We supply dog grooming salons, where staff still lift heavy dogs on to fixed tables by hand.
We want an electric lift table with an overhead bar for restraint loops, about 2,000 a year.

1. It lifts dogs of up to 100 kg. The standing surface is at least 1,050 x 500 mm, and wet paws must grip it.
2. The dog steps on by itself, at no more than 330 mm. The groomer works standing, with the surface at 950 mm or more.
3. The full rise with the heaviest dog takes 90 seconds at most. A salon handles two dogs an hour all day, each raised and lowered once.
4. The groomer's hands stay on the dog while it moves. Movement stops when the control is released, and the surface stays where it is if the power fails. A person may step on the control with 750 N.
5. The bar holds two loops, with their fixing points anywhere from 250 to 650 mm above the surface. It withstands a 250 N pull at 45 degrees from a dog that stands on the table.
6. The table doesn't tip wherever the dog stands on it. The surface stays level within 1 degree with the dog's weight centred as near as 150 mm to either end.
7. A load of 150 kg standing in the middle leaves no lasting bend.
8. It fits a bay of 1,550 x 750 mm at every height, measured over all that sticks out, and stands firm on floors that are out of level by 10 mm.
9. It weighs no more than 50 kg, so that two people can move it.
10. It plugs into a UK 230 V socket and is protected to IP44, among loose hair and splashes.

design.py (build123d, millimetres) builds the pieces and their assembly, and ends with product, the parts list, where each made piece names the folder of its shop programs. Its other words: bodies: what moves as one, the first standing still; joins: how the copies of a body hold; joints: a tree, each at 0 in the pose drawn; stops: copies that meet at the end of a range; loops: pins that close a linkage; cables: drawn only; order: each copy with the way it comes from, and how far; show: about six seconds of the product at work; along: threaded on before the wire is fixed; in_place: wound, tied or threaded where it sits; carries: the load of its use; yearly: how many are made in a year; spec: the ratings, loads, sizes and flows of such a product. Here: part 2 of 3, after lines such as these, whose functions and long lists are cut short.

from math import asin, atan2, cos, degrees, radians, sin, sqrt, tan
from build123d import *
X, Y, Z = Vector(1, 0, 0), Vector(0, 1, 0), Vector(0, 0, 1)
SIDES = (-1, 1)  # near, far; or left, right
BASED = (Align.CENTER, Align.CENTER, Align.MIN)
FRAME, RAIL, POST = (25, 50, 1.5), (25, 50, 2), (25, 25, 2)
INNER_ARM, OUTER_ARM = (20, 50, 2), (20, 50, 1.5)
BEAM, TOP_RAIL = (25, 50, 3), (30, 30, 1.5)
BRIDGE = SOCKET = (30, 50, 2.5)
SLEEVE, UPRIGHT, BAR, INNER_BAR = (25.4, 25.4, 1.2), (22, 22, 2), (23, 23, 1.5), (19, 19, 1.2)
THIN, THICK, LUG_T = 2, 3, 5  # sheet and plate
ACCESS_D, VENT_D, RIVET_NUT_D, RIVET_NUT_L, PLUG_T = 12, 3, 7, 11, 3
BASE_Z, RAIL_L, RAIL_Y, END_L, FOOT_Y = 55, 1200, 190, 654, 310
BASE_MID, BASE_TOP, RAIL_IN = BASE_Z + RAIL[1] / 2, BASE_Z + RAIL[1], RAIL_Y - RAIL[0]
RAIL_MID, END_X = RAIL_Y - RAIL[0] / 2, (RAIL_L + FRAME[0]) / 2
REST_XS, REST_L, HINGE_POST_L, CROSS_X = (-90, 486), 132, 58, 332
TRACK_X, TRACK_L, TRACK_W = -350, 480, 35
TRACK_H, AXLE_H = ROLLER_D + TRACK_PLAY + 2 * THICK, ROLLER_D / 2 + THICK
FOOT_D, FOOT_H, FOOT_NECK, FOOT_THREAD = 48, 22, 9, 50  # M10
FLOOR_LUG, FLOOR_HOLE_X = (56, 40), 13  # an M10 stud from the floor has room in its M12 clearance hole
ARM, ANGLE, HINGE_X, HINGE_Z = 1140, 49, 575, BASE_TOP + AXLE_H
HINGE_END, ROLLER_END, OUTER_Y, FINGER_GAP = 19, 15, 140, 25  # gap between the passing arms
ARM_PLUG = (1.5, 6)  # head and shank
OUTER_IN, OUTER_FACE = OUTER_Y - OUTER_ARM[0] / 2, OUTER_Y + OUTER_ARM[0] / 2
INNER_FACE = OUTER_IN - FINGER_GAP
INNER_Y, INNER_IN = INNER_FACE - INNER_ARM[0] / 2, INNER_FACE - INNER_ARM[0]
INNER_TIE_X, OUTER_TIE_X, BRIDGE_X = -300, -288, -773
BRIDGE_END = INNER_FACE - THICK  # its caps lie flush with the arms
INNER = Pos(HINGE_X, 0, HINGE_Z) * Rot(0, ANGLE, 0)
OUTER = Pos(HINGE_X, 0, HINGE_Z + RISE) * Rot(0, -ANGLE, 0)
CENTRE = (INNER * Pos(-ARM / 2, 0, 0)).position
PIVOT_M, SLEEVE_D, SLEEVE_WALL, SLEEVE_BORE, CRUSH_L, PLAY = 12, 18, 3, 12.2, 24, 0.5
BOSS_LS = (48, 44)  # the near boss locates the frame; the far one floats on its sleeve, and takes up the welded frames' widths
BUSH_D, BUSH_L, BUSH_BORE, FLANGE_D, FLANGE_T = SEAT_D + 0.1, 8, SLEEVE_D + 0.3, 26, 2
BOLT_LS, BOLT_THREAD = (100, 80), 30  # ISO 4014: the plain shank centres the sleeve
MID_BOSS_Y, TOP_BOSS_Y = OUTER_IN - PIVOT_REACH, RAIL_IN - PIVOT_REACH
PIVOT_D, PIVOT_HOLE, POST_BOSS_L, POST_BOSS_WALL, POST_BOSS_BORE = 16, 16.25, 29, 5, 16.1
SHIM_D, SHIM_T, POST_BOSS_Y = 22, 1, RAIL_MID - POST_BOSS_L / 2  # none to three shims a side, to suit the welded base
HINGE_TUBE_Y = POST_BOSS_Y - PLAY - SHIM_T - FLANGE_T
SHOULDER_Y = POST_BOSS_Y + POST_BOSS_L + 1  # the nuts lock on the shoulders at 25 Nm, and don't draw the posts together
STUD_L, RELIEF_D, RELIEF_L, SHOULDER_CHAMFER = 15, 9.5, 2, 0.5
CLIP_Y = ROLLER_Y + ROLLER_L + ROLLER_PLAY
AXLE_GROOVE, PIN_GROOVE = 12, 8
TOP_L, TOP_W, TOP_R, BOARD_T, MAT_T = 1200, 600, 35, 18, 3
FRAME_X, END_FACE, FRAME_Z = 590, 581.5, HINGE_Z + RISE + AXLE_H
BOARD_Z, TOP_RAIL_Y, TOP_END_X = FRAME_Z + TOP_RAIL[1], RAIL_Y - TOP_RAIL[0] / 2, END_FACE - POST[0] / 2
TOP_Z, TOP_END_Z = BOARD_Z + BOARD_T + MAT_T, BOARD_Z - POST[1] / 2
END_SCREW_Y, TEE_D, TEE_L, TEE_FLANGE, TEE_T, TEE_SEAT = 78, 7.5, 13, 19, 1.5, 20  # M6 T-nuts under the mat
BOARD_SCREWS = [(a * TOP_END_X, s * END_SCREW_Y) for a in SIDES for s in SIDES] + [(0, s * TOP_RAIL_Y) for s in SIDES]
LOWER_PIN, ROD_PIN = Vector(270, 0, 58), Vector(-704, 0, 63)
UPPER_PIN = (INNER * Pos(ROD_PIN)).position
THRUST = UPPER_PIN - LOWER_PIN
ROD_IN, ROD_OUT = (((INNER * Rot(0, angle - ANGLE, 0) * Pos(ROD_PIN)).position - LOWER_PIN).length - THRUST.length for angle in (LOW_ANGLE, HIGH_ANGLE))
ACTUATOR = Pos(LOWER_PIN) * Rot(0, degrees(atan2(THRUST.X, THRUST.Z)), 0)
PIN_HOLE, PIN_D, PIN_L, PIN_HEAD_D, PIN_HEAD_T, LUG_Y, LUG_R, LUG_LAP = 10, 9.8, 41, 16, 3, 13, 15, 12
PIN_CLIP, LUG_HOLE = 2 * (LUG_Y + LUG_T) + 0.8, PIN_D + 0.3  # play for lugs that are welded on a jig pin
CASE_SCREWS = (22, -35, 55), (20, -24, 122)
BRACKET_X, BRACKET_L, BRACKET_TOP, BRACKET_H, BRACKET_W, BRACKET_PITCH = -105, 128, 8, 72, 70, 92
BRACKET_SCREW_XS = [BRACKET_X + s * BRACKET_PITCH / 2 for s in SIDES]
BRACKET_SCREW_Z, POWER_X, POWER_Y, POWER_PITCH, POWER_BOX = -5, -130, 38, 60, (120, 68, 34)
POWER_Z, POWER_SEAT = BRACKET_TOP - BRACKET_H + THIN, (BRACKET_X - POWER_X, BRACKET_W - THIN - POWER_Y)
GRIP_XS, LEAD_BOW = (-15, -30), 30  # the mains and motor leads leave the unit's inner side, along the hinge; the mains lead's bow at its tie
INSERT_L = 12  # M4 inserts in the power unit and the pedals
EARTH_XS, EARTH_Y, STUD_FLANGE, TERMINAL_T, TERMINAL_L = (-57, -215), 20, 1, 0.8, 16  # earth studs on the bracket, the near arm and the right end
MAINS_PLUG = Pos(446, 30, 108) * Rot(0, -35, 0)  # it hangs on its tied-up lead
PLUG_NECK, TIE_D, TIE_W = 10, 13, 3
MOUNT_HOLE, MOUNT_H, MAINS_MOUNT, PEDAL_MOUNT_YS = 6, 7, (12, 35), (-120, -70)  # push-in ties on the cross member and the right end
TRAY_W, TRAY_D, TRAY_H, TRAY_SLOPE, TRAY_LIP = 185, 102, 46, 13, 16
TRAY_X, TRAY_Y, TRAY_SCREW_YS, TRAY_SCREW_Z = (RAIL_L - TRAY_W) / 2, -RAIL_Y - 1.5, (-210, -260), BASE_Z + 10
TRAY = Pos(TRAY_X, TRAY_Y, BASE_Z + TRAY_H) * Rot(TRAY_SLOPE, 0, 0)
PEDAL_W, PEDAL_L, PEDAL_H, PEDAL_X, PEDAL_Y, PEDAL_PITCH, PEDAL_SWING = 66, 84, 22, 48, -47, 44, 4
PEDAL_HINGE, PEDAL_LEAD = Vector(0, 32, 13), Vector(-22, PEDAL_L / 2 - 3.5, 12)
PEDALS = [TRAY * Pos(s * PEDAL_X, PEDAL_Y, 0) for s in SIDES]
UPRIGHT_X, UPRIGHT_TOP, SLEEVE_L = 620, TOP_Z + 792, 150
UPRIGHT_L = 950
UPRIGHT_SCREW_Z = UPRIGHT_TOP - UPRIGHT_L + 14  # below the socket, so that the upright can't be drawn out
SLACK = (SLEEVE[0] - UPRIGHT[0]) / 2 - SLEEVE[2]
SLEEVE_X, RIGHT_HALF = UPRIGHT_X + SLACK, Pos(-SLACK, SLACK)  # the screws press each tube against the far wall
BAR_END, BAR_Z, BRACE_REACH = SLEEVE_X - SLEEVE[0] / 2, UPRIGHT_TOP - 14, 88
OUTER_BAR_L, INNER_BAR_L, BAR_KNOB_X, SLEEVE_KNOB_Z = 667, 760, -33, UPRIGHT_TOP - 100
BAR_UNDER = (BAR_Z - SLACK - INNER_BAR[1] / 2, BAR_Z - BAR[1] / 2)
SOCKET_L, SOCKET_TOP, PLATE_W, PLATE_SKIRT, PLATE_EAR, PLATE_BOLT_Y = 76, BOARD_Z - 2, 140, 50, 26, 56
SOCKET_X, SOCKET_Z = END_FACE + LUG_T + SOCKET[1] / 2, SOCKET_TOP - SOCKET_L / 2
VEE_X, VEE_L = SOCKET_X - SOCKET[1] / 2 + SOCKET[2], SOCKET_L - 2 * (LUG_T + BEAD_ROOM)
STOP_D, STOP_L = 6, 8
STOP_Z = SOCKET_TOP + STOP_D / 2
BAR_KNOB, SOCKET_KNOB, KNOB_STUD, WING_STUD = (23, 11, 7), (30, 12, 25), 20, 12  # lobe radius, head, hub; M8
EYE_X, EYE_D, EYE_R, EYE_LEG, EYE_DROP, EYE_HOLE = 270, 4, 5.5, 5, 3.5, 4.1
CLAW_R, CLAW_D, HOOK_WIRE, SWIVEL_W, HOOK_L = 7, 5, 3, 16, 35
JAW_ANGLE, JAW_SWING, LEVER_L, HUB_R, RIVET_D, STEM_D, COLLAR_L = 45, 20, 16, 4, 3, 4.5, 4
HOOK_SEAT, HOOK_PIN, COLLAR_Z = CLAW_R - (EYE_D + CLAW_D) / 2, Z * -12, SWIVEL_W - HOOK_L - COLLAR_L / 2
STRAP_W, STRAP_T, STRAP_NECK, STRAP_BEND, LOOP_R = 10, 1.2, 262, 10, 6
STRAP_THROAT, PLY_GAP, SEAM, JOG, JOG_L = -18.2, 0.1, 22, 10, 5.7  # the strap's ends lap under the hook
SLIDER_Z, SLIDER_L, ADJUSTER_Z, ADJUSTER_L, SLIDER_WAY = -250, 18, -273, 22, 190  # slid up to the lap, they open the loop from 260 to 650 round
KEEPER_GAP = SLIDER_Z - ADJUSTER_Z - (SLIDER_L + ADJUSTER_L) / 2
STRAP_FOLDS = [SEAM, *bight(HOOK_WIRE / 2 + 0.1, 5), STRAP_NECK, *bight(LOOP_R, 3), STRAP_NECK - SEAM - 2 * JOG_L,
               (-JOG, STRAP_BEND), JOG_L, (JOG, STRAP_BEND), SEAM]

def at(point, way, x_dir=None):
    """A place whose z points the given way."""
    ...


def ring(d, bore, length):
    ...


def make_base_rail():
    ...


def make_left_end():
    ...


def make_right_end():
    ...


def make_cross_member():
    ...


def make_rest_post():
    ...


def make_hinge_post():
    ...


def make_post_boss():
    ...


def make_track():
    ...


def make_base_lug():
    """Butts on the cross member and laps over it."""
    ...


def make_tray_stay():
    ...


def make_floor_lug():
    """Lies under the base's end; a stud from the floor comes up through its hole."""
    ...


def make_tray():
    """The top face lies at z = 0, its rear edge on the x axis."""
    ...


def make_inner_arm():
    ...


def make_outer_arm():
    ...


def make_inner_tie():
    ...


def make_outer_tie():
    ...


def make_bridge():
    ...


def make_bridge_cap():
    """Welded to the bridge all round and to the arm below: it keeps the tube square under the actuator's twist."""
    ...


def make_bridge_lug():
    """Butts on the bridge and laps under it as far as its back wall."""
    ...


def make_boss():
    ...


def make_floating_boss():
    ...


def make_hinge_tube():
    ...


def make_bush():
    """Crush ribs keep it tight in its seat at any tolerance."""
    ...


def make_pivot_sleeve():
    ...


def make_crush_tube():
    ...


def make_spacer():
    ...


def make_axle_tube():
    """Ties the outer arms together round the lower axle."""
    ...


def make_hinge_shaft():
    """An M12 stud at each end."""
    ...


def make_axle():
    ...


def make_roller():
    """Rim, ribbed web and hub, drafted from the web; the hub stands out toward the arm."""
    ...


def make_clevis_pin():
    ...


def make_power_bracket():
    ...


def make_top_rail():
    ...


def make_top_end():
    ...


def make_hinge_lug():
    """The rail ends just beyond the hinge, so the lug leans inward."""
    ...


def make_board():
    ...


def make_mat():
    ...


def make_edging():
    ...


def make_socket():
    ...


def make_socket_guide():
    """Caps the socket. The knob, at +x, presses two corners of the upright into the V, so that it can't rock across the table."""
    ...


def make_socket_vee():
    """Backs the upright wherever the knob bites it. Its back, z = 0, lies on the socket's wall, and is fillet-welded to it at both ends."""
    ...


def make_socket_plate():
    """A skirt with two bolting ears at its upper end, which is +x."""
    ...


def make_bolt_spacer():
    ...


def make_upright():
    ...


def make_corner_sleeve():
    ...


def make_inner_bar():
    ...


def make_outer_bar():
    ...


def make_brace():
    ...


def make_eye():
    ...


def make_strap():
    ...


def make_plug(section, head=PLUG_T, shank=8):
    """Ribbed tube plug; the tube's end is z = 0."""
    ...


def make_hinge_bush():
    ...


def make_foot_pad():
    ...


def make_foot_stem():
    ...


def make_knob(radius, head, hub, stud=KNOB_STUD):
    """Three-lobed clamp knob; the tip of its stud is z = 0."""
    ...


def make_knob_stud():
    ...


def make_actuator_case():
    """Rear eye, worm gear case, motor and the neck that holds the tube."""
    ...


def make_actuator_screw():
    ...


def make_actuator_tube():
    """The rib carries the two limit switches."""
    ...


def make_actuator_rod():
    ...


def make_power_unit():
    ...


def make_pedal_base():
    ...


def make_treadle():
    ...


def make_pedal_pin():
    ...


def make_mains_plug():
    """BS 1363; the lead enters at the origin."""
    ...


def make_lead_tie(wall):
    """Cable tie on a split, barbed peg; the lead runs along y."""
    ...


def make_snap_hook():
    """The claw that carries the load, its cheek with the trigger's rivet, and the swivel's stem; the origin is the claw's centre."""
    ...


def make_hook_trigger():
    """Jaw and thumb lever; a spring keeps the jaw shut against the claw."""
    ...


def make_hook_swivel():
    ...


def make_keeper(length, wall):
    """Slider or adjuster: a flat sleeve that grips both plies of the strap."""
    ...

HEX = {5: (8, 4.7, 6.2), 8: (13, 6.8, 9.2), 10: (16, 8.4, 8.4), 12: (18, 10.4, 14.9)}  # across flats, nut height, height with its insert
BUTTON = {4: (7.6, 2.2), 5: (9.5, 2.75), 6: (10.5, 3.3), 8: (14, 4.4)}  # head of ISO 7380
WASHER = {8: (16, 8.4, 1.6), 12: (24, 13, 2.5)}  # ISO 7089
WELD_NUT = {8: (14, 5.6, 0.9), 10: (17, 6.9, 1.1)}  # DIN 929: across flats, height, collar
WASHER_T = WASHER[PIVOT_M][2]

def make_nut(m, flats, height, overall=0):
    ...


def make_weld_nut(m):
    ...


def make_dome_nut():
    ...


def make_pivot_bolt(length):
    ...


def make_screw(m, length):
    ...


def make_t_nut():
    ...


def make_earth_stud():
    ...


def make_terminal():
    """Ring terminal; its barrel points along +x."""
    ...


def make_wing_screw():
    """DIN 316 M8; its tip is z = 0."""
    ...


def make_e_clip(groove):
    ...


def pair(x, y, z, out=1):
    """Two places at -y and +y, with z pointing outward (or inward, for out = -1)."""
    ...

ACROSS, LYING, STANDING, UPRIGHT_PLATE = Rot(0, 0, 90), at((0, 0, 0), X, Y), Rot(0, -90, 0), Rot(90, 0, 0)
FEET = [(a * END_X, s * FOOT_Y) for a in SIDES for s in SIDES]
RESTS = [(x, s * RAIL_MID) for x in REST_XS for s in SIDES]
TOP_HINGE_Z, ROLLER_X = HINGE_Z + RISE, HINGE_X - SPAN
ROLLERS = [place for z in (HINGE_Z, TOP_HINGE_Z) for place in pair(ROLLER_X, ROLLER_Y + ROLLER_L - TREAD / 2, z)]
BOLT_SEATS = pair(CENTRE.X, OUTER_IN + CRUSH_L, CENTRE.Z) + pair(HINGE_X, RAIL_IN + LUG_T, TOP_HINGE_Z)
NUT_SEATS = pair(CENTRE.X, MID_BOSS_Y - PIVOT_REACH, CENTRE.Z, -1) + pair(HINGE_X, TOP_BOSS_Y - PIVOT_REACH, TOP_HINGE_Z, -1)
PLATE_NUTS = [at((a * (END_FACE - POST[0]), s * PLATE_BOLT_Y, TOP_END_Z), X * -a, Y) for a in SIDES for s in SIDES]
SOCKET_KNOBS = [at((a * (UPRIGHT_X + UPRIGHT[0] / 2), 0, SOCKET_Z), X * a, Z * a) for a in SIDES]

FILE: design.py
BAR_KNOBS = [at((-UPRIGHT_X - UPRIGHT[0] / 2, 0, SLEEVE_KNOB_Z), -X, -Z), RIGHT_HALF * Pos(BAR_KNOB_X, 0, BAR_UNDER[0] + INNER_BAR[1]) * Rot(0, 0, 75)]
HALVES = Pos(), RIGHT_HALF

EYES = [half * Pos(a * EYE_X, 0, z - EYE_DROP) for a, half, z in zip(SIDES, HALVES, BAR_UNDER)]
HOOKS = [eye * Pos(0, 0, -EYE_R - HOOK_SEAT) for eye in EYES]
LOOPS = [hook * Pos(0, 0, -HOOK_L) for hook in HOOKS]
STRAP_START = at((0, STRAP_T + PLY_GAP / 2, STRAP_THROAT - STRAP_FOLDS[0]), -Y, X)
POWER = INNER * Pos(POWER_X, POWER_Y - INNER_FACE, POWER_Z)
RIVET_NUTS = [INNER * at((x, -INNER_FACE, BRACKET_SCREW_Z), Y) for x in BRACKET_SCREW_XS]
EARTHS = [INNER * at((EARTH_XS[0], POWER_Y - INNER_FACE, POWER_Z), Z, Y), INNER * at((EARTH_XS[1], -INNER_IN, 0), Y, X),
          at((RAIL_L / 2, EARTH_Y, BASE_MID), -X, -Y)]
LEAD_TIES = [Pos(CROSS_X, 0, BASE_Z + BEAM[0]) * Pos(*MAINS_MOUNT), *[at((RAIL_L / 2, y, BASE_MID), -X, Z) for y in PEDAL_MOUNT_YS]]
BOSSES = [(place, length) for x, y, z in ((CENTRE.X, MID_BOSS_Y, CENTRE.Z), (HINGE_X, TOP_BOSS_Y, TOP_HINGE_Z)) for place, length in zip(pair(x, y, z), BOSS_LS)]
ARM_ENDS = [at((x, 0, 0), X * a, Y) for a, x in zip(SIDES, (-ARM - ROLLER_END, HINGE_END))]
STAY_X, WING_SCREW = TRAY_X - TRAY_W / 2 + THICK, at((UPRIGHT_X, UPRIGHT[0] / 2, SLEEVE_KNOB_Z), Y, Z)

if __name__ == "__main__":
    track, bush, axle, pin, knob = make_track(), make_bush(), make_axle(), make_clevis_pin(), make_knob(*BAR_KNOB)
    plug, washer, weld_nut = make_plug(FRAME), ring(*WASHER[PIVOT_M]), make_weld_nut(8)
    nut = {m: make_nut(m, *sizes) for m, sizes in HEX.items()}
    pins = [Pos(point) * at((0, -LUG_Y - LUG_T, 0), Y) for point in (LOWER_PIN, UPPER_PIN)]
    assembly = Compound(children=[
        *[Pos(0, s * RAIL_MID, BASE_MID) * make_base_rail() for s in SIDES],  # Base rail
        Pos(-END_X, 0, BASE_MID) * ACROSS * make_left_end(),  # Left end-1
        Pos(END_X, 0, BASE_MID) * ACROSS * make_right_end(),  # Right end-1
        Pos(CROSS_X, 0, BASE_Z + BEAM[0] / 2) * LYING * make_cross_member(),  # Cross member-1

        *[Pos(LOWER_PIN + Y * s * (LUG_Y + LUG_T / 2)) * UPRIGHT_PLATE * make_base_lug() for s in SIDES],  # Base lug
        *[Pos(x, y, BASE_TOP) * STANDING * make_rest_post() for x, y in RESTS],  # Rest post
        *[Pos(HINGE_X, s * RAIL_MID, BASE_TOP) * STANDING * make_hinge_post() for s in SIDES],  # Hinge post
        *[place * make_post_boss() for place in pair(HINGE_X, POST_BOSS_Y, HINGE_Z)],  # Post boss
        *[at((TRACK_X, s * (RAIL_Y - TRACK_W), z), Z, X * s) * track for z in (BASE_TOP, FRAME_Z - TRACK_H) for s in SIDES],  # Track
        at((STAY_X + LUG_T, -RAIL_Y, BASE_Z), -X, -Y) * make_tray_stay(),  # Tray stay-1
        *[at((a * (RAIL_L + FLOOR_LUG[0]) / 2, 0, BASE_Z - LUG_T), Z, X * a) * make_floor_lug() for a in SIDES],  # Floor lug
        *[at((x, y, BASE_Z), -Z, Y) * make_weld_nut(10) for x, y in FEET],  # Foot nut
        *[at((x, y, BASE_Z - WELD_NUT[10][1]), -Z) * nut[10] for x, y in FEET],  # Lock nut
        *[Pos(x, y) * make_foot_pad() for x, y in FEET],  # Foot pad
        *[Pos(x, y, FOOT_H / 2) * make_foot_stem() for x, y in FEET],  # Foot stem
        *[place * plug for a in SIDES for place in pair(a * END_X, END_L / 2, BASE_MID)],  # Frame plug
        *[Pos(HINGE_X, s * RAIL_MID, BASE_TOP + HINGE_POST_L) * ACROSS * plug for s in SIDES],  # Frame plug
        *[Pos(x, y, BASE_TOP + REST_L) * make_plug(POST) for x, y in RESTS],  # Post plug
        *[INNER * Pos(0, s * INNER_Y) * make_inner_arm() for s in SIDES],  # Inner arm
        INNER * Pos(INNER_TIE_X, 0, (FRAME[1] - FRAME[0]) / 2) * LYING * make_inner_tie(),  # Inner tie-1
        INNER * Pos(BRIDGE_X, 0, (FRAME[1] + BRIDGE[0]) / 2) * LYING * make_bridge(),  # Bridge-1
        *[INNER * place * make_bridge_cap() for place in pair(BRIDGE_X, BRIDGE_END, (FRAME[1] + BRIDGE[0]) / 2)],  # Bridge cap
        *[INNER * Pos(ROD_PIN + Y * s * (LUG_Y + LUG_T / 2)) * UPRIGHT_PLATE * make_bridge_lug() for s in SIDES],  # Bridge lug
        at((HINGE_X, -HINGE_TUBE_Y, HINGE_Z), Y) * make_hinge_tube(),  # Hinge tube-1
        *[OUTER * Pos(0, s * OUTER_Y) * make_outer_arm() for s in SIDES],  # Outer arm
        OUTER * Pos(OUTER_TIE_X, 0, (FRAME[1] - FRAME[0]) / 2) * LYING * make_outer_tie(),  # Outer tie-1
        at((ROLLER_X, -OUTER_IN, HINGE_Z), Y) * make_axle_tube(),  # Axle tube-1
        *[INNER * Pos(0, s * INNER_Y) * end * make_plug(INNER_ARM, *ARM_PLUG) for end in ARM_ENDS for s in SIDES],  # Inner arm plug
        *[OUTER * Pos(0, s * OUTER_Y) * end * make_plug(OUTER_ARM, *ARM_PLUG) for end in ARM_ENDS for s in SIDES],  # Outer arm plug
        *[place * Pos(0, 0, -length / 2) * make_boss() for place, length in BOSSES[::2]],  # Boss
        *[place * Pos(0, 0, -length / 2) * make_floating_boss() for place, length in BOSSES[1::2]],  # Floating boss
        *[place * make_hinge_bush() for place in pair(HINGE_X, HINGE_TUBE_Y, HINGE_Z)],  # Hinge bush

        *[place * ring(SHIM_D, PIVOT_HOLE, SHIM_T) for place in pair(HINGE_X, HINGE_TUBE_Y + FLANGE_T, HINGE_Z)],  # Shim
        *[place * at(Z * out * length / 2, Z * out) * bush for out in SIDES for place, length in BOSSES],  # Bush
        at((HINGE_X, 0, HINGE_Z), Y) * make_hinge_shaft(),  # Hinge shaft-1
        *[place * make_crush_tube() for place in pair(CENTRE.X, OUTER_IN, CENTRE.Z)],  # Crush tube
        *[place * make_pivot_sleeve() for place in pair(CENTRE.X, OUTER_IN, CENTRE.Z, -1) + pair(HINGE_X, RAIL_IN, TOP_HINGE_Z, -1)],  # Pivot sleeve
        *[place * washer for place in pair(HINGE_X, SHOULDER_Y, HINGE_Z) + BOLT_SEATS + NUT_SEATS],  # Washer
        *[place * make_dome_nut() for place in pair(HINGE_X, SHOULDER_Y + WASHER_T, HINGE_Z)],  # Dome nut
        *[place * Pos(0, 0, WASHER_T) * make_pivot_bolt(BOLT_LS[0]) for place in BOLT_SEATS[:2]],  # Centre bolt
        *[place * Pos(0, 0, WASHER_T) * make_pivot_bolt(BOLT_LS[1]) for place in BOLT_SEATS[2:]],  # Top bolt
        *[place * Pos(0, 0, WASHER_T) * nut[12] for place in NUT_SEATS],  # Pivot nut
        at((ROLLER_X, 0, HINGE_Z), Y) * axle,  # Lower axle-1
        at((ROLLER_X, 0, TOP_HINGE_Z), Y) * axle,  # Upper axle-1
        *[place * make_spacer() for place in pair(ROLLER_X, INNER_FACE, TOP_HINGE_Z)],  # Spacer
        *[place * make_roller() for place in ROLLERS],  # Roller
        *[place * make_e_clip(AXLE_GROOVE) for z in (HINGE_Z, TOP_HINGE_Z) for place in pair(ROLLER_X, CLIP_Y, z)],  # Axle clip
        ACTUATOR * make_actuator_case(),  # Actuator case-1
        *[ACTUATOR * at(point, -Y) * make_actuator_screw() for point in CASE_SCREWS],  # Actuator screw
        ACTUATOR * make_actuator_tube(),  # Actuator tube-1
        ACTUATOR * make_actuator_rod(),  # Actuator rod-1
        *[place * pin for place in pins],  # Clevis pin
        *[place * Pos(0, 0, PIN_CLIP) * make_e_clip(PIN_GROOVE) for place in pins],  # Pin clip
        INNER * at((BRACKET_X, BRACKET_W - THIN - INNER_FACE, POWER_Z - THIN), Z, -X) * make_power_bracket(),  # Power bracket-1
        POWER * make_power_unit(),  # Power unit-1
        *[POWER * at((s * POWER_PITCH / 2, 0, -THIN), -Z) * make_screw(4, 12) for s in SIDES],  # Unit screw
        *[place * ring(RIVET_NUT_D, 5, RIVET_NUT_L) for place in RIVET_NUTS],  # Rivet nut
        *[place * at(Z * -THIN, -Z) * make_screw(5, 12) for place in RIVET_NUTS],  # Bracket screw
        *[place * make_earth_stud() for place in EARTHS],  # Earth stud
        *[place * Pos(0, 0, STUD_FLANGE) * make_terminal() for place in EARTHS],  # Earth terminal
        *[place * Pos(0, 0, STUD_FLANGE + TERMINAL_T) * nut[5] for place in EARTHS],  # Earth nut
        MAINS_PLUG * make_mains_plug(),  # Mains plug-1
        MAINS_PLUG * Pos(0, 0, -TIE_W) * ring(TIE_D, PLUG_NECK, TIE_W),  # Cable tie-1
        LEAD_TIES[0] * make_lead_tie(BEAM[2]),  # Mains tie-1
        *[place * make_lead_tie(FRAME[2]) for place in LEAD_TIES[1:]],  # Lead tie
        TRAY * make_tray(),  # Tray-1
        *[at((STAY_X - THICK, y, TRAY_SCREW_Z), -X) * make_screw(5, 16) for y in TRAY_SCREW_YS],  # Stay screw
        *[at((RAIL_L / 2 + FRAME[2], y, TRAY_SCREW_Z), X) * make_screw(5, 12) for y in TRAY_SCREW_YS],  # Tray screw
        *[at((x, y, TRAY_SCREW_Z), way) * nut[5] for x, way in ((STAY_X + LUG_T, X), (RAIL_L / 2 - THICK, -X)) for y in TRAY_SCREW_YS],  # Tray nut
        *[place * make_pedal_base() for place in PEDALS],  # Pedal base
        *[place * make_treadle() for place in PEDALS],  # Treadle
        *[place * at(PEDAL_HINGE, X) * make_pedal_pin() for place in PEDALS],  # Pedal pin
        *[place * at((0, s * PEDAL_PITCH / 2, -THICK), -Z) * make_screw(4, 12) for place in PEDALS for s in SIDES],  # Unit screw
        *[Pos(0, s * TOP_RAIL_Y, FRAME_Z + TOP_RAIL[1] / 2) * make_top_rail() for s in SIDES],  # Top rail
        *[Pos(a * TOP_END_X, 0, TOP_END_Z) * Rot(0, 0, a * 90) * make_top_end() for a in SIDES],  # Top end
        *[at((a * (FRAME_X - PLUG_T), s * TOP_RAIL_Y, FRAME_Z + TOP_RAIL[1] / 2), X * a, Y) * make_plug(TOP_RAIL) for a in SIDES for s in SIDES],  # Rail plug
        *[Pos(HINGE_X, s * (RAIL_IN + LUG_T / 2), TOP_HINGE_Z) * UPRIGHT_PLATE * make_hinge_lug() for s in SIDES],  # Hinge lug
        Pos(0, 0, BOARD_Z) * make_board(),  # Board-1
        Pos(0, 0, BOARD_Z + BOARD_T) * make_mat(),  # Mat-1
        Pos(0, 0, BOARD_Z) * make_edging(),  # Edging-1
        *[at((x, y, BOARD_Z + BOARD_T - TEE_T), -Z) * make_t_nut() for x, y in BOARD_SCREWS],  # T-nut
        *[at((x, y, BOARD_Z - (POST if x else TOP_RAIL)[2]), -Z) * make_screw(6, 16) for x, y in BOARD_SCREWS],  # Board screw
        *[at((a * SOCKET_X, 0, SOCKET_Z), X * -a, Z) * make_socket() for a in SIDES],  # Socket
        *[at((a * SOCKET_X, 0, z), Z, X * a) * make_socket_guide() for z in (SOCKET_TOP - LUG_T, SOCKET_TOP - SOCKET_L) for a in SIDES],  # Socket guide
        *[at((a * VEE_X, 0, SOCKET_Z), X * a, Z) * make_socket_vee() for a in SIDES],  # Socket vee
        *[at((a * END_FACE, 0, SOCKET_Z), X * a, Z) * make_socket_plate() for a in SIDES],  # Socket plate
        *[at((a * (SOCKET_X + SOCKET[1] / 2), 0, SOCKET_Z), X * a, Z) * weld_nut for a in SIDES],  # Socket nut
        *[place * Pos(0, 0, -POST[0] - LUG_T) * Rot(180, 0, 0) * make_screw(8, 45) for place in PLATE_NUTS],  # Socket bolt
        *[place * Rot(180, 0, 0) * make_bolt_spacer() for place in PLATE_NUTS],  # Bolt spacer
        *[place * ring(*WASHER[8]) for place in PLATE_NUTS],  # Socket washer
        *[place * Pos(0, 0, WASHER[8][2]) * nut[8] for place in PLATE_NUTS],  # Socket bolt nut
        *[place * make_knob(*SOCKET_KNOB) for place in SOCKET_KNOBS],  # Socket knob
        *[place * make_knob_stud() for place in SOCKET_KNOBS],  # Socket knob stud
        *[Pos(a * UPRIGHT_X, 0, UPRIGHT_TOP) * STANDING * make_upright() for a in SIDES],  # Upright
        *[at((a * UPRIGHT_X, UPRIGHT[0] / 2 - UPRIGHT[2], STOP_Z), Y) * Cylinder(STOP_D / 2, STOP_L, align=BASED) for a in SIDES],  # Stop pin
        *[at((a * UPRIGHT_X, 0, UPRIGHT_TOP - down), way) * make_plug(UPRIGHT) for down, way in ((PLUG_T, Z), (UPRIGHT_L, -Z)) for a in SIDES],  # Upright plug
        *[at((a * UPRIGHT_X, UPRIGHT[0] / 2, UPRIGHT_SCREW_Z), Y, X) * make_screw(5, 30) for a in SIDES],  # Upright screw
        *[at((a * UPRIGHT_X, -UPRIGHT[0] / 2, UPRIGHT_SCREW_Z), -Y, X) * nut[5] for a in SIDES],  # Upright nut
        *[half * at((a * SLEEVE_X, 0, UPRIGHT_TOP), way, Z) * make_corner_sleeve() for a, half, way in zip(SIDES, HALVES, (X, -Y))],  # Corner sleeve
        Pos(-BAR_END, 0, BAR_Z - SLACK) * make_inner_bar(),  # Inner bar-1
        RIGHT_HALF * at((BAR_END, 0, BAR_Z), Z, -X) * make_outer_bar(),  # Outer bar-1
        *[half * at((a * (BAR_END - BRACE_REACH / 2), 0, z - BRACE_REACH / 2), -Y, (1, 0, -a)) * make_brace() for a, half, z in zip(SIDES, HALVES, BAR_UNDER)],  # Brace
        at((-SLEEVE_X - SLEEVE[1] / 2, 0, SLEEVE_KNOB_Z), -X, Y) * weld_nut,  # Bar nut-1
        RIGHT_HALF * at((SLEEVE_X, SLEEVE[1] / 2, SLEEVE_KNOB_Z), Y, X) * weld_nut,  # Bar nut-2
        RIGHT_HALF * Pos(BAR_KNOB_X, 0, BAR_Z + BAR[1] / 2) * ACROSS * weld_nut,  # Bar nut-3
        WING_SCREW * make_wing_screw(),  # Wing screw-1
        *[place * knob for place in BAR_KNOBS],  # Bar knob
        *[place * make_knob_stud() for place in BAR_KNOBS],  # Bar knob stud

        *[place * make_eye() for place in EYES],  # Eye
        *[place * make_snap_hook() for place in HOOKS],  # Snap hook
        *[place * make_hook_trigger() for place in HOOKS],  # Hook trigger
        *[place * make_hook_swivel() for place in HOOKS],  # Hook swivel
        *[place * STRAP_START * make_strap() for place in LOOPS],  # Strap
        *[place * Pos(0, 0, SLIDER_Z) * make_keeper(SLIDER_L, 0.6) for place in LOOPS],  # Slider
        *[place * Pos(0, 0, ADJUSTER_Z) * make_keeper(ADJUSTER_L, 2.5) for place in LOOPS],  # Adjuster
    ])


def each(*names):
    """Copies by name: "Bush 1 2" gives Bush-1 and Bush-2."""
    return [f"{name.rstrip(' 0123456789')}-{n}" for name in names for n in name.split() if n.isdigit()]


def joins(kind, *rows):
    """Each row joins the copies of its first name to those of its second, in turn."""
    return [[a, each(to)[k % len(each(to))], kind] for copies, to in rows for k, a in enumerate(each(copies))]


def put(names, way=Z, travel=60):
    return {"put": each(*names.split(", ")), "from": way, "travel": travel}


def from_sides(names, way=Y, travel=60):
    """Odd copies come from -way, even ones from +way."""
    return [{"put": [c for c in each(*names.split(", ")) if int(c.rpartition("-")[2]) % 2 == (s < 0)], "from": way * s, "travel": travel} for s in SIDES]


def group(name, steps, way=Z, travel=100, **how):
    return [{"group": name, "steps": steps}, {"put": ["@" + name], **(how or {"from": way, "travel": travel})}]


def hooked(n, steps):
    """A crossbar half is welded, and its eye then goes into the snap hook while the trigger is pressed."""
    welded, clipped = group(f"half {n}", steps, path=[(2, 0, -1.8), (2, 0, 0), (9, 0, 9), (0, 0, 150)], aside={f"Hook trigger-{n}": (6, 0, -3)})
    return [welded, put(f"Snap hook {n}, Hook trigger {n}, Hook swivel {n}", -Z), clipped]


def made(material, finish, *names):
    return {name: {"folder": name.lower().replace(" ", "_"), "material": material, "finish": finish} for name in names}


def bought(name, finish, material, **more):
    return {"bought": name, "finish": finish, "material": material, **more}


def thread(male, d, pitch, start, end):
    return {"male": male, "d": d, "pitch": pitch, "from": start, "to": end}


def joint(kind, name, on, point, axis, **more):
    return {"name": name, "type": kind, "on": on, "moves": name, "at": point, "axis": axis, **more}


def hinge(name, on, point, axis=Y, **more):
    return joint("hinge", name, on, point, axis, **more)


def slide(name, on, point, axis, span, **more):
    return joint("slide", name, on, point, axis, range=span, **more)


def screw(name, on, place):
    """An M8 clamp screw, which backs off along the place's z until it comes out."""
    return joint("screw", name, on, place.position, Plane(place).z_dir, pitch=1.25, range=[0, 3000], comes_out=True)


def spot(place, *point):
    return (place * Pos(*point)).position


BLACK = "black paint"  # powder coat
STAINLESS, ZINC, PLASTIC = "polished stainless steel", "zinc steel", "black plastic"
DRIVE = "linear actuator 24 V 100 W, 8 kN, stroke 230, 7 mm/s unloaded and 3 mm/s at 8 kN, 10% duty, push only, self-locking up to 11 kN at rest, with limit switches, IPX4"
SUPPLY = "sealed power supply 230 V AC to 24 V DC 200 W at 10% duty, IP66, with fuse, overload and thermal cut-out, reversing relays, earth lead and cord grips"
PEDAL = "sealed foot switch 24 V 1 A, IP67, momentary, with return spring"
HOOK = "swivel trigger snap hook for 10 mm webbing, with return spring, working load 250 N, breaking load 1.2 kN"
LOAD, PULL, TREAD_ON = 981, 250, 750  # 100 kg on the top, a dog that stands on the top and pulls at a loop, a person on a pedal
FOOT = f"levelling foot M10 x {FOOT_THREAD}, rubber pad {FOOT_D}"
UP_INNER, OVER_INNER = spot(INNER, -1, 0, 0) - INNER.position, spot(INNER, 0, 0, 1) - INNER.position
UP_OUTER, OVER_TRAY = spot(OUTER, 1, 0, 0) - OUTER.position, spot(TRAY, 0, 0, 1) - TRAY.position
BAR_DROP, BAR_LIFT = UPRIGHT_TOP - SLEEVE_L - SOCKET_TOP - STOP_D, SOCKET_TOP - SOCKET_L - UPRIGHT_SCREW_Z - BUTTON[5][0] / 2
BAR_SHUT, BAR_LAP = BAR_END - SLACK - OUTER_BAR_L + EYE_X - EYE_D / 2, INNER_BAR_L + OUTER_BAR_L - 2 * BAR_END + SLACK
LOOPS_ASIDE = {"loop 1": 90, "loop 2": 90}
GRIPS, TIED = [spot(POWER, x, POWER_BOX[1] / 2, POWER_BOX[2] / 2) for x in GRIP_XS], [spot(place, 0, 0, MOUNT_H) for place in LEAD_TIES]
BARRELS = [spot(place, TERMINAL_L, 0, 2) for place in EARTHS]

product = {
    "name": "Electric scissor-lift grooming table",
    "yearly": 2000,
    "pieces": {
        **made("mild steel S235", BLACK, "Left end", "Right end", "Rest post", "Track", "Tray stay", "Tray", "Inner tie", "Outer tie",
               "Axle tube", "Power bracket", "Top rail", "Top end", "Spacer"),
        **made("structural steel S355", BLACK, "Base rail", "Cross member", "Base lug", "Hinge post", "Inner arm", "Outer arm", "Bridge", "Bridge lug",
               "Hinge tube", "Post boss", "Boss", "Floating boss", "Crush tube", "Hinge lug", "Socket", "Socket guide", "Socket plate"),
        **{name: {"folder": "axle", "material": "steel C45", "finish": ZINC} for name in ("Upper axle", "Lower axle")},
        **made("structural steel S355", ZINC, "Pivot sleeve", "Bolt spacer"),
        **made("alloy steel 42CrMo4", ZINC, "Clevis pin"),

        "Hinge shaft": {"folder": "hinge_shaft", "material": "steel C45", "finish": ZINC,
                        "threads": [thread(True, PIVOT_M, 1.75, Z * s * (SHOULDER_Y + RELIEF_L), Z * s * (SHOULDER_Y + STUD_L)) for s in SIDES]},
        **made("stainless steel 304", STAINLESS, "Upright", "Corner sleeve", "Inner bar", "Outer bar", "Brace", "Eye"),
        **made("acetal (POM)", PLASTIC, "Bush", "Roller"),
        **made("poplar plywood", "black paint", "Board"),
        **made("rubber", "#2c2e35 rubber", "Mat"),  # embossed with fine pyramids
        **made("fabric", "black fabric", "Strap"),  # nylon webbing, bar-tacked through the three plies at its lap
        **made("mild steel S235", BLACK, "Socket vee", "Bridge cap", "Floor lug"),
        "Edging": bought("flexible T-moulding 22 mm, by the metre", "#2c2e35 plastic", "TPE"),
        "Actuator case": bought(DRIVE, PLASTIC, "PA6-GF30", grams=1800),
        "Actuator screw": bought(DRIVE, ZINC, "steel"),
        "Actuator tube": bought(DRIVE, "aluminium", "aluminium 6063-T6", grams=400),
        "Actuator rod": bought(DRIVE, STAINLESS, "stainless steel 304", grams=500),
        "Power unit": bought(SUPPLY, PLASTIC, "ABS V0", grams=450,
                             threads=[thread(False, 4, 0.7, (s * POWER_PITCH / 2, 0, 0), (s * POWER_PITCH / 2, 0, INSERT_L)) for s in SIDES]),
        "Rivet nut": bought("blind rivet nut M5, knurled, flush head", ZINC, "steel", threads=[thread(False, 5, 0.8, Z * 0, Z * RIVET_NUT_L)]),
        "Earth stud": bought("earthing weld stud M5 x 10, flange 9", "steel", "mild steel S235", threads=[thread(True, 5, 0.8, Z * STUD_FLANGE, Z * 10)]),
        "Earth terminal": bought("ring terminal M5, 2.5 mm2", "tin", "copper"),
        "Mains plug": bought("BS 1363 mains plug 230 V, fused 3 A", PLASTIC, "PVC", grams=50),
        **{name: bought(f"push-in cable tie for a {MOUNT_HOLE} hole in a wall of {section[2]}", PLASTIC, "PA6") for name, section in (("Mains tie", BEAM), ("Lead tie", FRAME))},
        "Cable tie": bought("cable tie 100 x 3", "white plastic", "PA6", flexible=True),
        "Pedal base": bought(PEDAL, PLASTIC, "ABS", grams=80,
                             threads=[thread(False, 4, 0.7, (0, s * PEDAL_PITCH / 2, 0), (0, s * PEDAL_PITCH / 2, INSERT_L)) for s in SIDES]),
        "Treadle": bought(PEDAL, "#34363c plastic", "ABS", grams=25),
        "Pedal pin": bought(PEDAL, ZINC, "steel", grams=8),
        "Foot pad": bought(FOOT, "#2c2e35 rubber", "rubber NBR"),
        "Foot stem": bought(FOOT, ZINC, "steel", threads=[thread(True, 10, 1.5, Z * (FOOT_H / 2 + FOOT_NECK), Z * (FOOT_H / 2 + FOOT_NECK + FOOT_THREAD))]),
        "Socket knob": bought("three-lobe knob 60 with stud M8 x 20", PLASTIC, "PA6"),
        "Socket knob stud": bought("three-lobe knob 60 with stud M8 x 20", ZINC, "steel", threads=[thread(True, 8, 1.25, Z * 0, Z * KNOB_STUD)]),
        "Bar knob": bought("three-lobe knob 42 with stud M8 x 20", PLASTIC, "PA6"),
        "Bar knob stud": bought("three-lobe knob 42 with stud M8 x 20", ZINC, "steel", threads=[thread(True, 8, 1.25, Z * 0, Z * KNOB_STUD)]),
        "Foot nut": bought("DIN 929 weld nut M10", BLACK, "mild steel S235", threads=[thread(False, 10, 1.5, Z * -WELD_NUT[10][2], Z * WELD_NUT[10][1])]),
        "Socket nut": bought("DIN 929 weld nut M8", BLACK, "mild steel S235", threads=[thread(False, 8, 1.25, Z * -WELD_NUT[8][2], Z * WELD_NUT[8][1])]),
        "Bar nut": bought("DIN 929 weld nut M8, stainless", STAINLESS, "stainless steel 304", threads=[thread(False, 8, 1.25, Z * -WELD_NUT[8][2], Z * WELD_NUT[8][1])]),
        "T-nut": bought("four-prong T-nut M6 x 13", ZINC, "steel", threads=[thread(False, 6, 1, Z * TEE_L, Z * 0)]),
        **{name: bought(f"ribbed tube plug {section[1]} x {section[0]}", PLASTIC, "LDPE")
           for name, section in (("Frame plug", FRAME), ("Post plug", POST), ("Rail plug", TOP_RAIL), ("Upright plug", UPRIGHT),
                                 ("Inner arm plug", INNER_ARM), ("Outer arm plug", OUTER_ARM))},
        **{name: bought(HOOK, "chrome", "stainless steel 304") for name in ("Snap hook", "Hook trigger", "Hook swivel")},
        "Wing screw": bought("DIN 316 wing screw M8 x 12", ZINC, "steel", threads=[thread(True, 8, 1.25, Z * 0, Z * WING_STUD)]),
        "Stop pin": bought(f"plain pin {STOP_D} x {STOP_L}, stainless", STAINLESS, "stainless steel 304"),
        "Hinge bush": bought("oil-filled flanged bush ISO 2795 16 x 20 x 20", "bronze", "sintered bronze"),
        "Shim": bought("DIN 988 shim 16 x 22 x 1, stainless", "steel", "stainless steel 304"),
        **{name: bought(f"hexagon bolt ISO 4014 M12 x {length}, 8.8", ZINC, "bolt steel 23MnB4", threads=[thread(True, PIVOT_M, 1.75, Z * (BOLT_THREAD - length), Z * -length)])
           for name, length in zip(("Centre bolt", "Top bolt"), BOLT_LS)},
        "Pivot nut": bought("full-height nylon-insert nut ISO 7040 M12, class 8", ZINC, "steel", threads=[thread(False, PIVOT_M, 1.75, Z * 0, Z * HEX[PIVOT_M][1])]),
        "Slider": bought("friction slide for 10 mm webbing", "chrome", "brass C260"),
        "Adjuster": bought("locking loop adjuster for 10 mm webbing", PLASTIC, "acetal (POM)"),
        # the dome nuts, and the unit, bracket and board screws, are fitted with threadlocker
        "Dome nut": {"bought": "DIN1587 M12", "finish": "blackened steel"},
        **{name: {"bought": standard, "finish": ZINC} for name, standard in {
            "Lock nut": "ISO4032 M10", "Washer": "ISO7089 M12",
            "Axle clip": "DIN6799 12", "Pin clip": "DIN6799 8", "Unit screw": "ISO7380 M4x12", "Bracket screw": "ISO7380 M5x12", "Tray screw": "ISO7380 M5x12",
            "Stay screw": "ISO7380 M5x16", "Tray nut": "ISO7040 M5", "Earth nut": "ISO7040 M5", "Board screw": "ISO7380 M6x16", "Socket bolt": "ISO7380 M8x45",
            "Socket washer": "ISO7089 M8", "Socket bolt nut": "ISO7040 M8",
            "Upright screw": "ISO7380 M5x30", "Upright nut": "ISO7040 M5"}.items()},
    },
    "bodies": {
        "base": each("Base rail 1 2"),  # with the feet, each of which screws 8 in or 20 out and is locked by its nut
        "inner frame": each("Inner arm 1 2", "Inner tie 1", "Bridge 1", "Bridge cap 1 2", "Bridge lug 1 2", "Hinge tube 1", "Hinge bush 1 2",
                            "Boss 1", "Floating boss 1", "Bush 1 2 5 6", "Inner arm plug 1 2 3 4",
                            "Upper axle 1", "Spacer 1 2", "Axle clip 3 4", "Clevis pin 2", "Pin clip 2", "Power bracket 1", "Power unit 1", "Unit screw 1 2",
                            "Rivet nut 1 2", "Bracket screw 1 2", "Earth stud 1 2", "Earth terminal 1 2", "Earth nut 1 2"),
        "outer frame": each("Outer arm 1 2", "Outer tie 1", "Axle tube 1", "Boss 2", "Floating boss 2", "Bush 3 4 7 8", "Outer arm plug 1 2 3 4",
                            "Crush tube 1 2", "Pivot sleeve 1 2", "Washer 3 4 7 8", "Centre bolt 1 2", "Pivot nut 1 2", "Lower axle 1", "Axle clip 1 2"),
        "top": each("Top rail 1 2", "Top end 1 2", "Rail plug 1 2 3 4", "Hinge lug 1 2", "Track 3 4", "Pivot sleeve 3 4", "Washer 5 6 9 10", "Top bolt 1 2",
                    "Pivot nut 3 4", "Board 1", "Mat 1", "Edging 1", "T-nut 1 2 3 4 5 6", "Board screw 1 2 3 4 5 6", "Socket 1 2", "Socket guide 1 2 3 4",
                    "Socket vee 1 2", "Socket plate 1 2", "Socket nut 1 2", "Socket bolt 1 2 3 4", "Bolt spacer 1 2 3 4", "Socket washer 1 2 3 4", "Socket bolt nut 1 2 3 4"),
        "bar": each("Upright 1", "Stop pin 1", "Upright plug 1 3", "Upright screw 1", "Upright nut 1"),
        "right upright": each("Upright 2", "Stop pin 2", "Upright plug 2 4", "Upright screw 2", "Upright nut 2"),
        "crossbar": each("Corner sleeve 1", "Inner bar 1", "Brace 1", "Bar nut 1", "Eye 1"),
        "right half": each("Corner sleeve 2", "Outer bar 1", "Brace 2", "Bar nut 2 3", "Eye 2"),
        **{f"{body} {n}": [f"{name}-{n}"] for n in (1, 2) for body, name in (
            ("hook", "Snap hook"), ("trigger", "Hook trigger"), ("swivel", "Hook swivel"), ("loop", "Strap"), ("slider", "Slider"), ("adjuster", "Adjuster"))},
        **{f"bar knob {n}": each(f"Bar knob {n}", f"Bar knob stud {n}") for n in (1, 2)},
        "wing screw": ["Wing screw-1"],
        "plug": ["Mains plug-1", "Cable tie-1"],
        "actuator": each("Actuator case 1", "Actuator screw 1 2", "Actuator tube 1"),
        "rod": each("Actuator rod 1"),
        **{f"roller {n}": [f"Roller-{n}"] for n in (1, 2, 3, 4)},
        **{f"knob {n}": each(f"Socket knob {n}", f"Socket knob stud {n}") for n in (1, 2)},
        "down pedal": ["Treadle-1"],
        "up pedal": ["Treadle-2"],
    },
    "joins": [
        # MIG on the black frames, with each pair of lugs and bosses on a jig pin; TIG on the stainless bar; the earth studs are stud-welded, and masked in coating
        *joins("weld", ("Base rail 1 2", "Left end 1"), ("Base rail 1 2", "Right end 1"), ("Base rail 1 2", "Cross member 1"), ("Base lug 1 2", "Cross member 1"),
               ("Rest post 1 2 3 4", "Base rail 1 2"), ("Hinge post 1 2", "Base rail 1 2"), ("Track 1 2", "Base rail 1 2"), ("Tray stay 1", "Base rail 1"),
               ("Foot nut 1 2", "Left end 1"), ("Foot nut 3 4", "Right end 1"), ("Floor lug 1", "Left end 1"), ("Floor lug 2", "Right end 1"), ("Post boss 1 2", "Hinge post 1 2"),
               ("Earth stud 1", "Power bracket 1"), ("Earth stud 2", "Inner arm 1"), ("Earth stud 3", "Right end 1"),
               ("Inner arm 1 2", "Inner tie 1"), ("Inner arm 1 2", "Bridge 1"), ("Inner arm 1 2", "Hinge tube 1"), ("Boss 1", "Inner arm 1"), ("Floating boss 1", "Inner arm 2"),
               ("Bridge cap 1 2", "Bridge 1"), ("Bridge cap 1 2", "Inner arm 1 2"),
               ("Bridge lug 1 2", "Bridge 1"), ("Outer arm 1 2", "Outer tie 1"), ("Outer arm 1 2", "Axle tube 1"),
               ("Boss 2", "Outer arm 1"), ("Floating boss 2", "Outer arm 2"), ("Crush tube 1 2", "Outer arm 1 2"),
               ("Top rail 1 2", "Top end 1"), ("Top rail 1 2", "Top end 2"), ("Track 3 4", "Top rail 1 2"), ("Hinge lug 1 2", "Top rail 1 2"),
               ("Socket vee 1 2", "Socket 1 2"),  # block and guides are welded on a square mandrel, which lines up their Vs
               ("Socket guide 1 2 3 4", "Socket 1 2"), ("Socket 1 2", "Socket plate 1 2"), ("Socket nut 1 2", "Socket 1 2"), ("Stop pin 1 2", "Upright 1 2"),
               ("Brace 1 2", "Corner sleeve 1 2"), ("Bar nut 1 2", "Corner sleeve 1 2"),
               ("Inner bar 1", "Corner sleeve 1"), ("Brace 1", "Inner bar 1"), ("Eye 1", "Inner bar 1"),
               ("Outer bar 1", "Corner sleeve 2"), ("Brace 2", "Outer bar 1"), ("Eye 2", "Outer bar 1"), ("Bar nut 3", "Outer bar 1")),
        *joins("press", ("Hinge bush 1 2", "Hinge tube 1"), ("Bush 1 3 5 7", "Boss 1 2"), ("Bush 2 4 6 8", "Floating boss 1 2"),
               ("Inner arm plug 1 2 3 4", "Inner arm 1 2"), ("Outer arm plug 1 2 3 4", "Outer arm 1 2"), ("Frame plug 1 2", "Left end 1"),
               ("Frame plug 3 4", "Right end 1"), ("Frame plug 5 6", "Hinge post 1 2"), ("Post plug 1 2 3 4", "Rest post 1 2 3 4"),
               ("Rail plug 1 2 3 4", "Top rail 1 2"), ("Upright plug 1 2 3 4", "Upright 1 2"), ("T-nut 1 2 3 4 5 6", "Board 1")),
        *joins("glue", ("Mat 1", "Board 1"), ("Edging 1", "Board 1")),
        *joins("crimp", ("Rivet nut 1 2", "Inner arm 1")),  # drawn up into a bulge behind the wall
        *joins("snap", ("Mains tie 1", "Cross member 1"), ("Lead tie 1 2", "Right end 1")),
        *joins("tie", ("Cable tie 1", "Mains plug 1")),
    ],
    "joints": [
        hinge("inner frame", "base", INNER.position),
        hinge("outer frame", "inner frame", CENTRE),
        hinge("top", "outer frame", OUTER.position),
        hinge("actuator", "base", LOWER_PIN),
        # the rod can't pull, so the top comes down by its weight alone, and lies on the rest posts before the lower limit switch opens
        slide("rod", "actuator", UPPER_PIN, THRUST.normalized(), [ROD_IN, ROD_OUT], holds_by=["Actuator rod-1", "Actuator tube-1"]),
        *[hinge(f"roller {n}", "outer frame" if n < 3 else "inner frame", place.position) for n, place in enumerate(ROLLERS, 1)],
        *[hinge(name, "base", spot(place, PEDAL_HINGE), X, range=[0, PEDAL_SWING]) for name, place in zip(("down pedal", "up pedal"), PEDALS)],
        *[screw(f"knob {n}", "top", place) for n, place in enumerate(SOCKET_KNOBS, 1)],
        *[screw(f"bar knob {n}", half, place) for n, half, place in zip((1, 2), ("crossbar", "right half"), BAR_KNOBS)],
        screw("wing screw", "right half", WING_SCREW),
        # the uprights stand on their stop pins and can only be raised; the crossbar is lowered on them
        slide("bar", "top", (-UPRIGHT_X, 0, SOCKET_Z), Z, [0, BAR_LIFT],
              after={"knob 1": 360, "wing screw": 360}, holds_by=["Socket knob stud-1", "Upright-1"]),
        slide("right upright", "top", (UPRIGHT_X, 0, SOCKET_Z), Z, [0, BAR_LIFT],
              after={"knob 2": 360, "wing screw": 360}, holds_by=["Socket knob stud-2", "Upright-2"]),
        slide("crossbar", "bar", (-UPRIGHT_X, 0, SLEEVE_KNOB_Z), Z, [-BAR_DROP, SLEEVE_L], comes_out=True,
              after={"bar knob 1": 360, "wing screw": 360, **LOOPS_ASIDE}, holds_by=["Bar knob stud-1", "Upright-1"]),
        slide("right half", "crossbar", (BAR_KNOB_X, 0, BAR_Z), X, [-BAR_SHUT, BAR_LAP], comes_out=True,
              after={"bar knob 1": 360, "bar knob 2": 360, "wing screw": 360, "crossbar": SLEEVE_L}, holds_by=["Bar knob stud-2", "Inner bar-1"]),
        *[joint("ball", f"hook {n}", half, spot(eye, 0, 0, -EYE_R), Z, slack=True) for n, half, eye in zip((1, 2), ("crossbar", "right half"), EYES)],
        *[hinge(f"trigger {n}", f"hook {n}", spot(place, HOOK_PIN), range=[0, JAW_SWING]) for n, place in enumerate(HOOKS, 1)],
        *[hinge(f"swivel {n}", f"hook {n}", spot(place, 0, 0, COLLAR_Z), Z) for n, place in enumerate(HOOKS, 1)],
        *[hinge(f"loop {n}", f"swivel {n}", place.position, X, slack=True) for n, place in enumerate(LOOPS, 1)],
        *[slide(f"slider {n}", f"loop {n}", spot(place, 0, 0, SLIDER_Z), Z, [-KEEPER_GAP, SLIDER_WAY], holds_by=[f"Slider-{n}", f"Strap-{n}"])
          for n, place in enumerate(LOOPS, 1)],
        *[slide(f"adjuster {n}", f"loop {n}", spot(place, 0, 0, ADJUSTER_Z), Z, [0, SLIDER_WAY + KEEPER_GAP], after={f"slider {n}": SLIDER_WAY},
                holds_by=[f"Adjuster-{n}", f"Strap-{n}"]) for n, place in enumerate(LOOPS, 1)],
        hinge("plug", "base", MAINS_PLUG.position, slack=True),
    ],
    "loops": [
        {"between": ["rod", "inner frame"], "at": UPPER_PIN, "axis": Y},
        *[{"between": ["base" if n < 3 else "top", f"roller {n}"], "type": "slot", "at": place.position, "axis": Y, "along": X} for n, place in enumerate(ROLLERS, 1)],
    ],
    "stops": [{"joint": "rod", "at": ROD_OUT, "between": ["Actuator rod-1", "Actuator tube-1"]},
              {"joint": "rod", "at": ROD_IN, "between": ["Top rail-1", "Post plug-1"]},
              *[{"joint": name, "at": 0, "between": each(f"Stop pin {n}", f"Socket guide {n}")} for n, name in enumerate(("bar", "right upright"), 1)],
              *[{"joint": name, "at": BAR_LIFT, "between": each(f"Upright screw {n}", f"Socket guide {n + 2}")} for n, name in enumerate(("bar", "right upright"), 1)],
              {"joint": "crossbar", "at": -BAR_DROP, "between": ["Corner sleeve-1", "Stop pin-1"]},
              {"joint": "right half", "at": -BAR_SHUT, "between": ["Outer bar-1", "Eye-1"]}],

    "cables": [  # the mains and motor leads bend on 3 diameters or more at every height of the top
        {"d": 6, "finish": "black rubber", "through": [  # three-core mains lead, anchored to the cross member; 2.5 m tied up in a hank
            ["inner frame", GRIPS[0], Y], ["base", TIED[0] + (LEAD_BOW, -LEAD_BOW, 5), (-3, 0, -1)], ["base", TIED[0], Y], ["base", TIED[0] + (LEAD_BOW, LEAD_BOW, 0), X],
            ["base", MAINS_PLUG.position + (-30, 20, 15), (2, -2, 1)], ["plug", MAINS_PLUG.position, (4, 0, -7)]]},
        {"d": 5, "finish": "black rubber", "through": [  # motor lead
            ["inner frame", GRIPS[1], Y], ["base", MAINS_PLUG.position + (-25, 15, 25), (-2, 3, -1)], ["actuator", spot(ACTUATOR, 37, 10, 70), -X]]},
        *[{"d": 4, "finish": "black rubber", "through": [  # pedal leads: over the rail, then tied along the right end, outside the sweep of arm and bracket
            ["base", spot(place, PEDAL_LEAD), Y], ["base", (spot(place, PEDAL_LEAD).X, -RAIL_IN, BASE_TOP + 6), Y],
            ["base", (spot(place, PEDAL_LEAD).X + 20, 20 - RAIL_IN, BASE_MID + 2 * s), X], *[["base", point + Z * 2 * s, Y] for point in TIED[1:]],
            ["inner frame", spot(POWER, POWER_BOX[0] / 2, 22 + 4 * s, 22), UP_INNER]]} for s, place in zip(SIDES, PEDALS)],
        *[{"d": 2.5, "finish": "green/yellow plastic", "through": way} for way in (  # earth leads to bracket, arm and base
            [["inner frame", spot(POWER, POWER_BOX[0] / 2, 28, 10), -UP_INNER], ["inner frame", BARRELS[0], -Y]],
            [["inner frame", BARRELS[0], Y], ["inner frame", spot(POWER, 0, 20, 45), UP_INNER], ["inner frame", BARRELS[1], UP_INNER]],
            [["inner frame", BARRELS[0], Y], ["inner frame", BARRELS[0] + Y * 30, Y], ["base", BARRELS[2], Y]])],
    ],
    "order": [
        put("Base rail 1 2"), put("Left end 1", -X), put("Right end 1", X), put("Cross member 1"), put("Base lug 1 2"), put("Tray stay 1", -Y),
        put("Rest post 1 2 3 4, Hinge post 1 2, Track 1 2"), put("Foot nut 1 2 3 4, Floor lug 1 2", -Z), put("Earth stud 3", -X), *from_sides("Post boss 1 2"),
        *from_sides("Frame plug 1 2 3 4"), put("Frame plug 5 6, Post plug 1 2 3 4, Mains tie 1"), put("Lead tie 1 2", -X),
        put("Lock nut 1 2 3 4", -Z), put("Foot stem 1 2 3 4, Foot pad 1 2 3 4", -Z),
        *group("scissor", [
            put("Inner tie 1"), *from_sides("Inner arm 1 2"), put("Hinge tube 1", Y, 350), put("Boss 1", -Y), put("Floating boss 1", Y), put("Bridge 1", OVER_INNER),
            *from_sides("Bridge cap 1 2"), put("Bridge lug 1 2", -UP_INNER), put("Earth stud 2", Y), put("Rivet nut 1 2", -Y), *from_sides("Hinge bush 1 2, Bush 5 6"),
            *from_sides("Bush 1 2", -Y), put("Inner arm plug 1 2", UP_INNER), put("Inner arm plug 3 4", -UP_INNER),
            *group("outer frame", [
                put("Outer tie 1, Axle tube 1"), *from_sides("Outer arm 1 2"), put("Boss 2, Crush tube 1", -Y), put("Floating boss 2, Crush tube 2", Y),
                *from_sides("Bush 7 8"), *from_sides("Bush 3 4", -Y), put("Outer arm plug 3 4", UP_OUTER)], UP_INNER, 700),
            *from_sides("Pivot sleeve 1 2", -Y), *from_sides("Washer 3 4"), *from_sides("Centre bolt 1 2", Y, 110),
            *from_sides("Washer 7 8", -Y, 30), *from_sides("Pivot nut 1 2", -Y, 30),
            put("Upper axle 1, Lower axle 1", Y, 400), *from_sides("Spacer 1 2", Y, 80), *from_sides("Roller 1 2 3 4"), put("Axle clip 1 3", -Z), put("Axle clip 2 4", Z),
        ], path=[-X * 480, Z * 300]),
        put("Outer arm plug 1 2", -UP_OUTER, 30), put("Shim 1 2"), put("Hinge shaft 1", Y, 420), *from_sides("Washer 1 2"), *from_sides("Dome nut 1 2"),
        *group("top frame", [put("Top end 1 2"), *from_sides("Top rail 1 2"), put("Track 3 4, Hinge lug 1 2", -Z), put("Rail plug 1 2", -X), put("Rail plug 3 4", X)],
               path=[-X * 120, Z * 100]),
        *from_sides("Pivot sleeve 3 4", -Y), *from_sides("Washer 5 6"), *from_sides("Top bolt 1 2", Y, 90), *from_sides("Washer 9 10", -Y), *from_sides("Pivot nut 3 4", -Y),
        put("Actuator case 1, Actuator screw 1 2, Actuator tube 1, Actuator rod 1", (-1, 0, -0.1)),
        put("Clevis pin 1 2", -Y), put("Pin clip 1 2", -X, 30),
        *group("power unit", [put("Power bracket 1"), *[put(f"{name} 1", OVER_INNER) for name in ("Earth stud", "Power unit", "Earth terminal", "Earth nut")],
                              put("Unit screw 1 2", -OVER_INNER, 20)], -Y, 30),

        put("Bracket screw 1 2", -Y, 20),
        *[{"put": [f"{name}-{n}"], "path": path} for n, path in ((2, [Y * 20, OVER_INNER * 200]), (3, [X * -20, Z * -200])) for name in ("Earth terminal", "Earth nut")],
        *group("tray", [put("Tray 1"), put("Pedal base 1 2, Treadle 1 2, Pedal pin 1 2", OVER_TRAY), put("Unit screw 3 4 5 6", -OVER_TRAY, 20)], -Y, 150),
        put("Stay screw 1 2", -X, 20), put("Tray screw 1 2", X), put("Tray nut 1 2", X, 20), put("Tray nut 3 4", -X, 20), put("Mains plug 1", Y, 20),
        {"put": ["Cable tie-1"], "in_place": "tied"},
        *[step for n, a in zip((1, 2), SIDES) for step in group(f"socket {n}", [
            put(f"Socket {n}"), put(f"Socket vee {n}", Z, SOCKET_L), put(f"Socket guide {n}"), put(f"Socket guide {n + 2}", -Z),
            put(f"Socket plate {n}", X * -a), put(f"Socket nut {n}", X * a)], X * a)],
        put("Socket bolt 1 2", -X), put("Socket bolt 3 4", X),
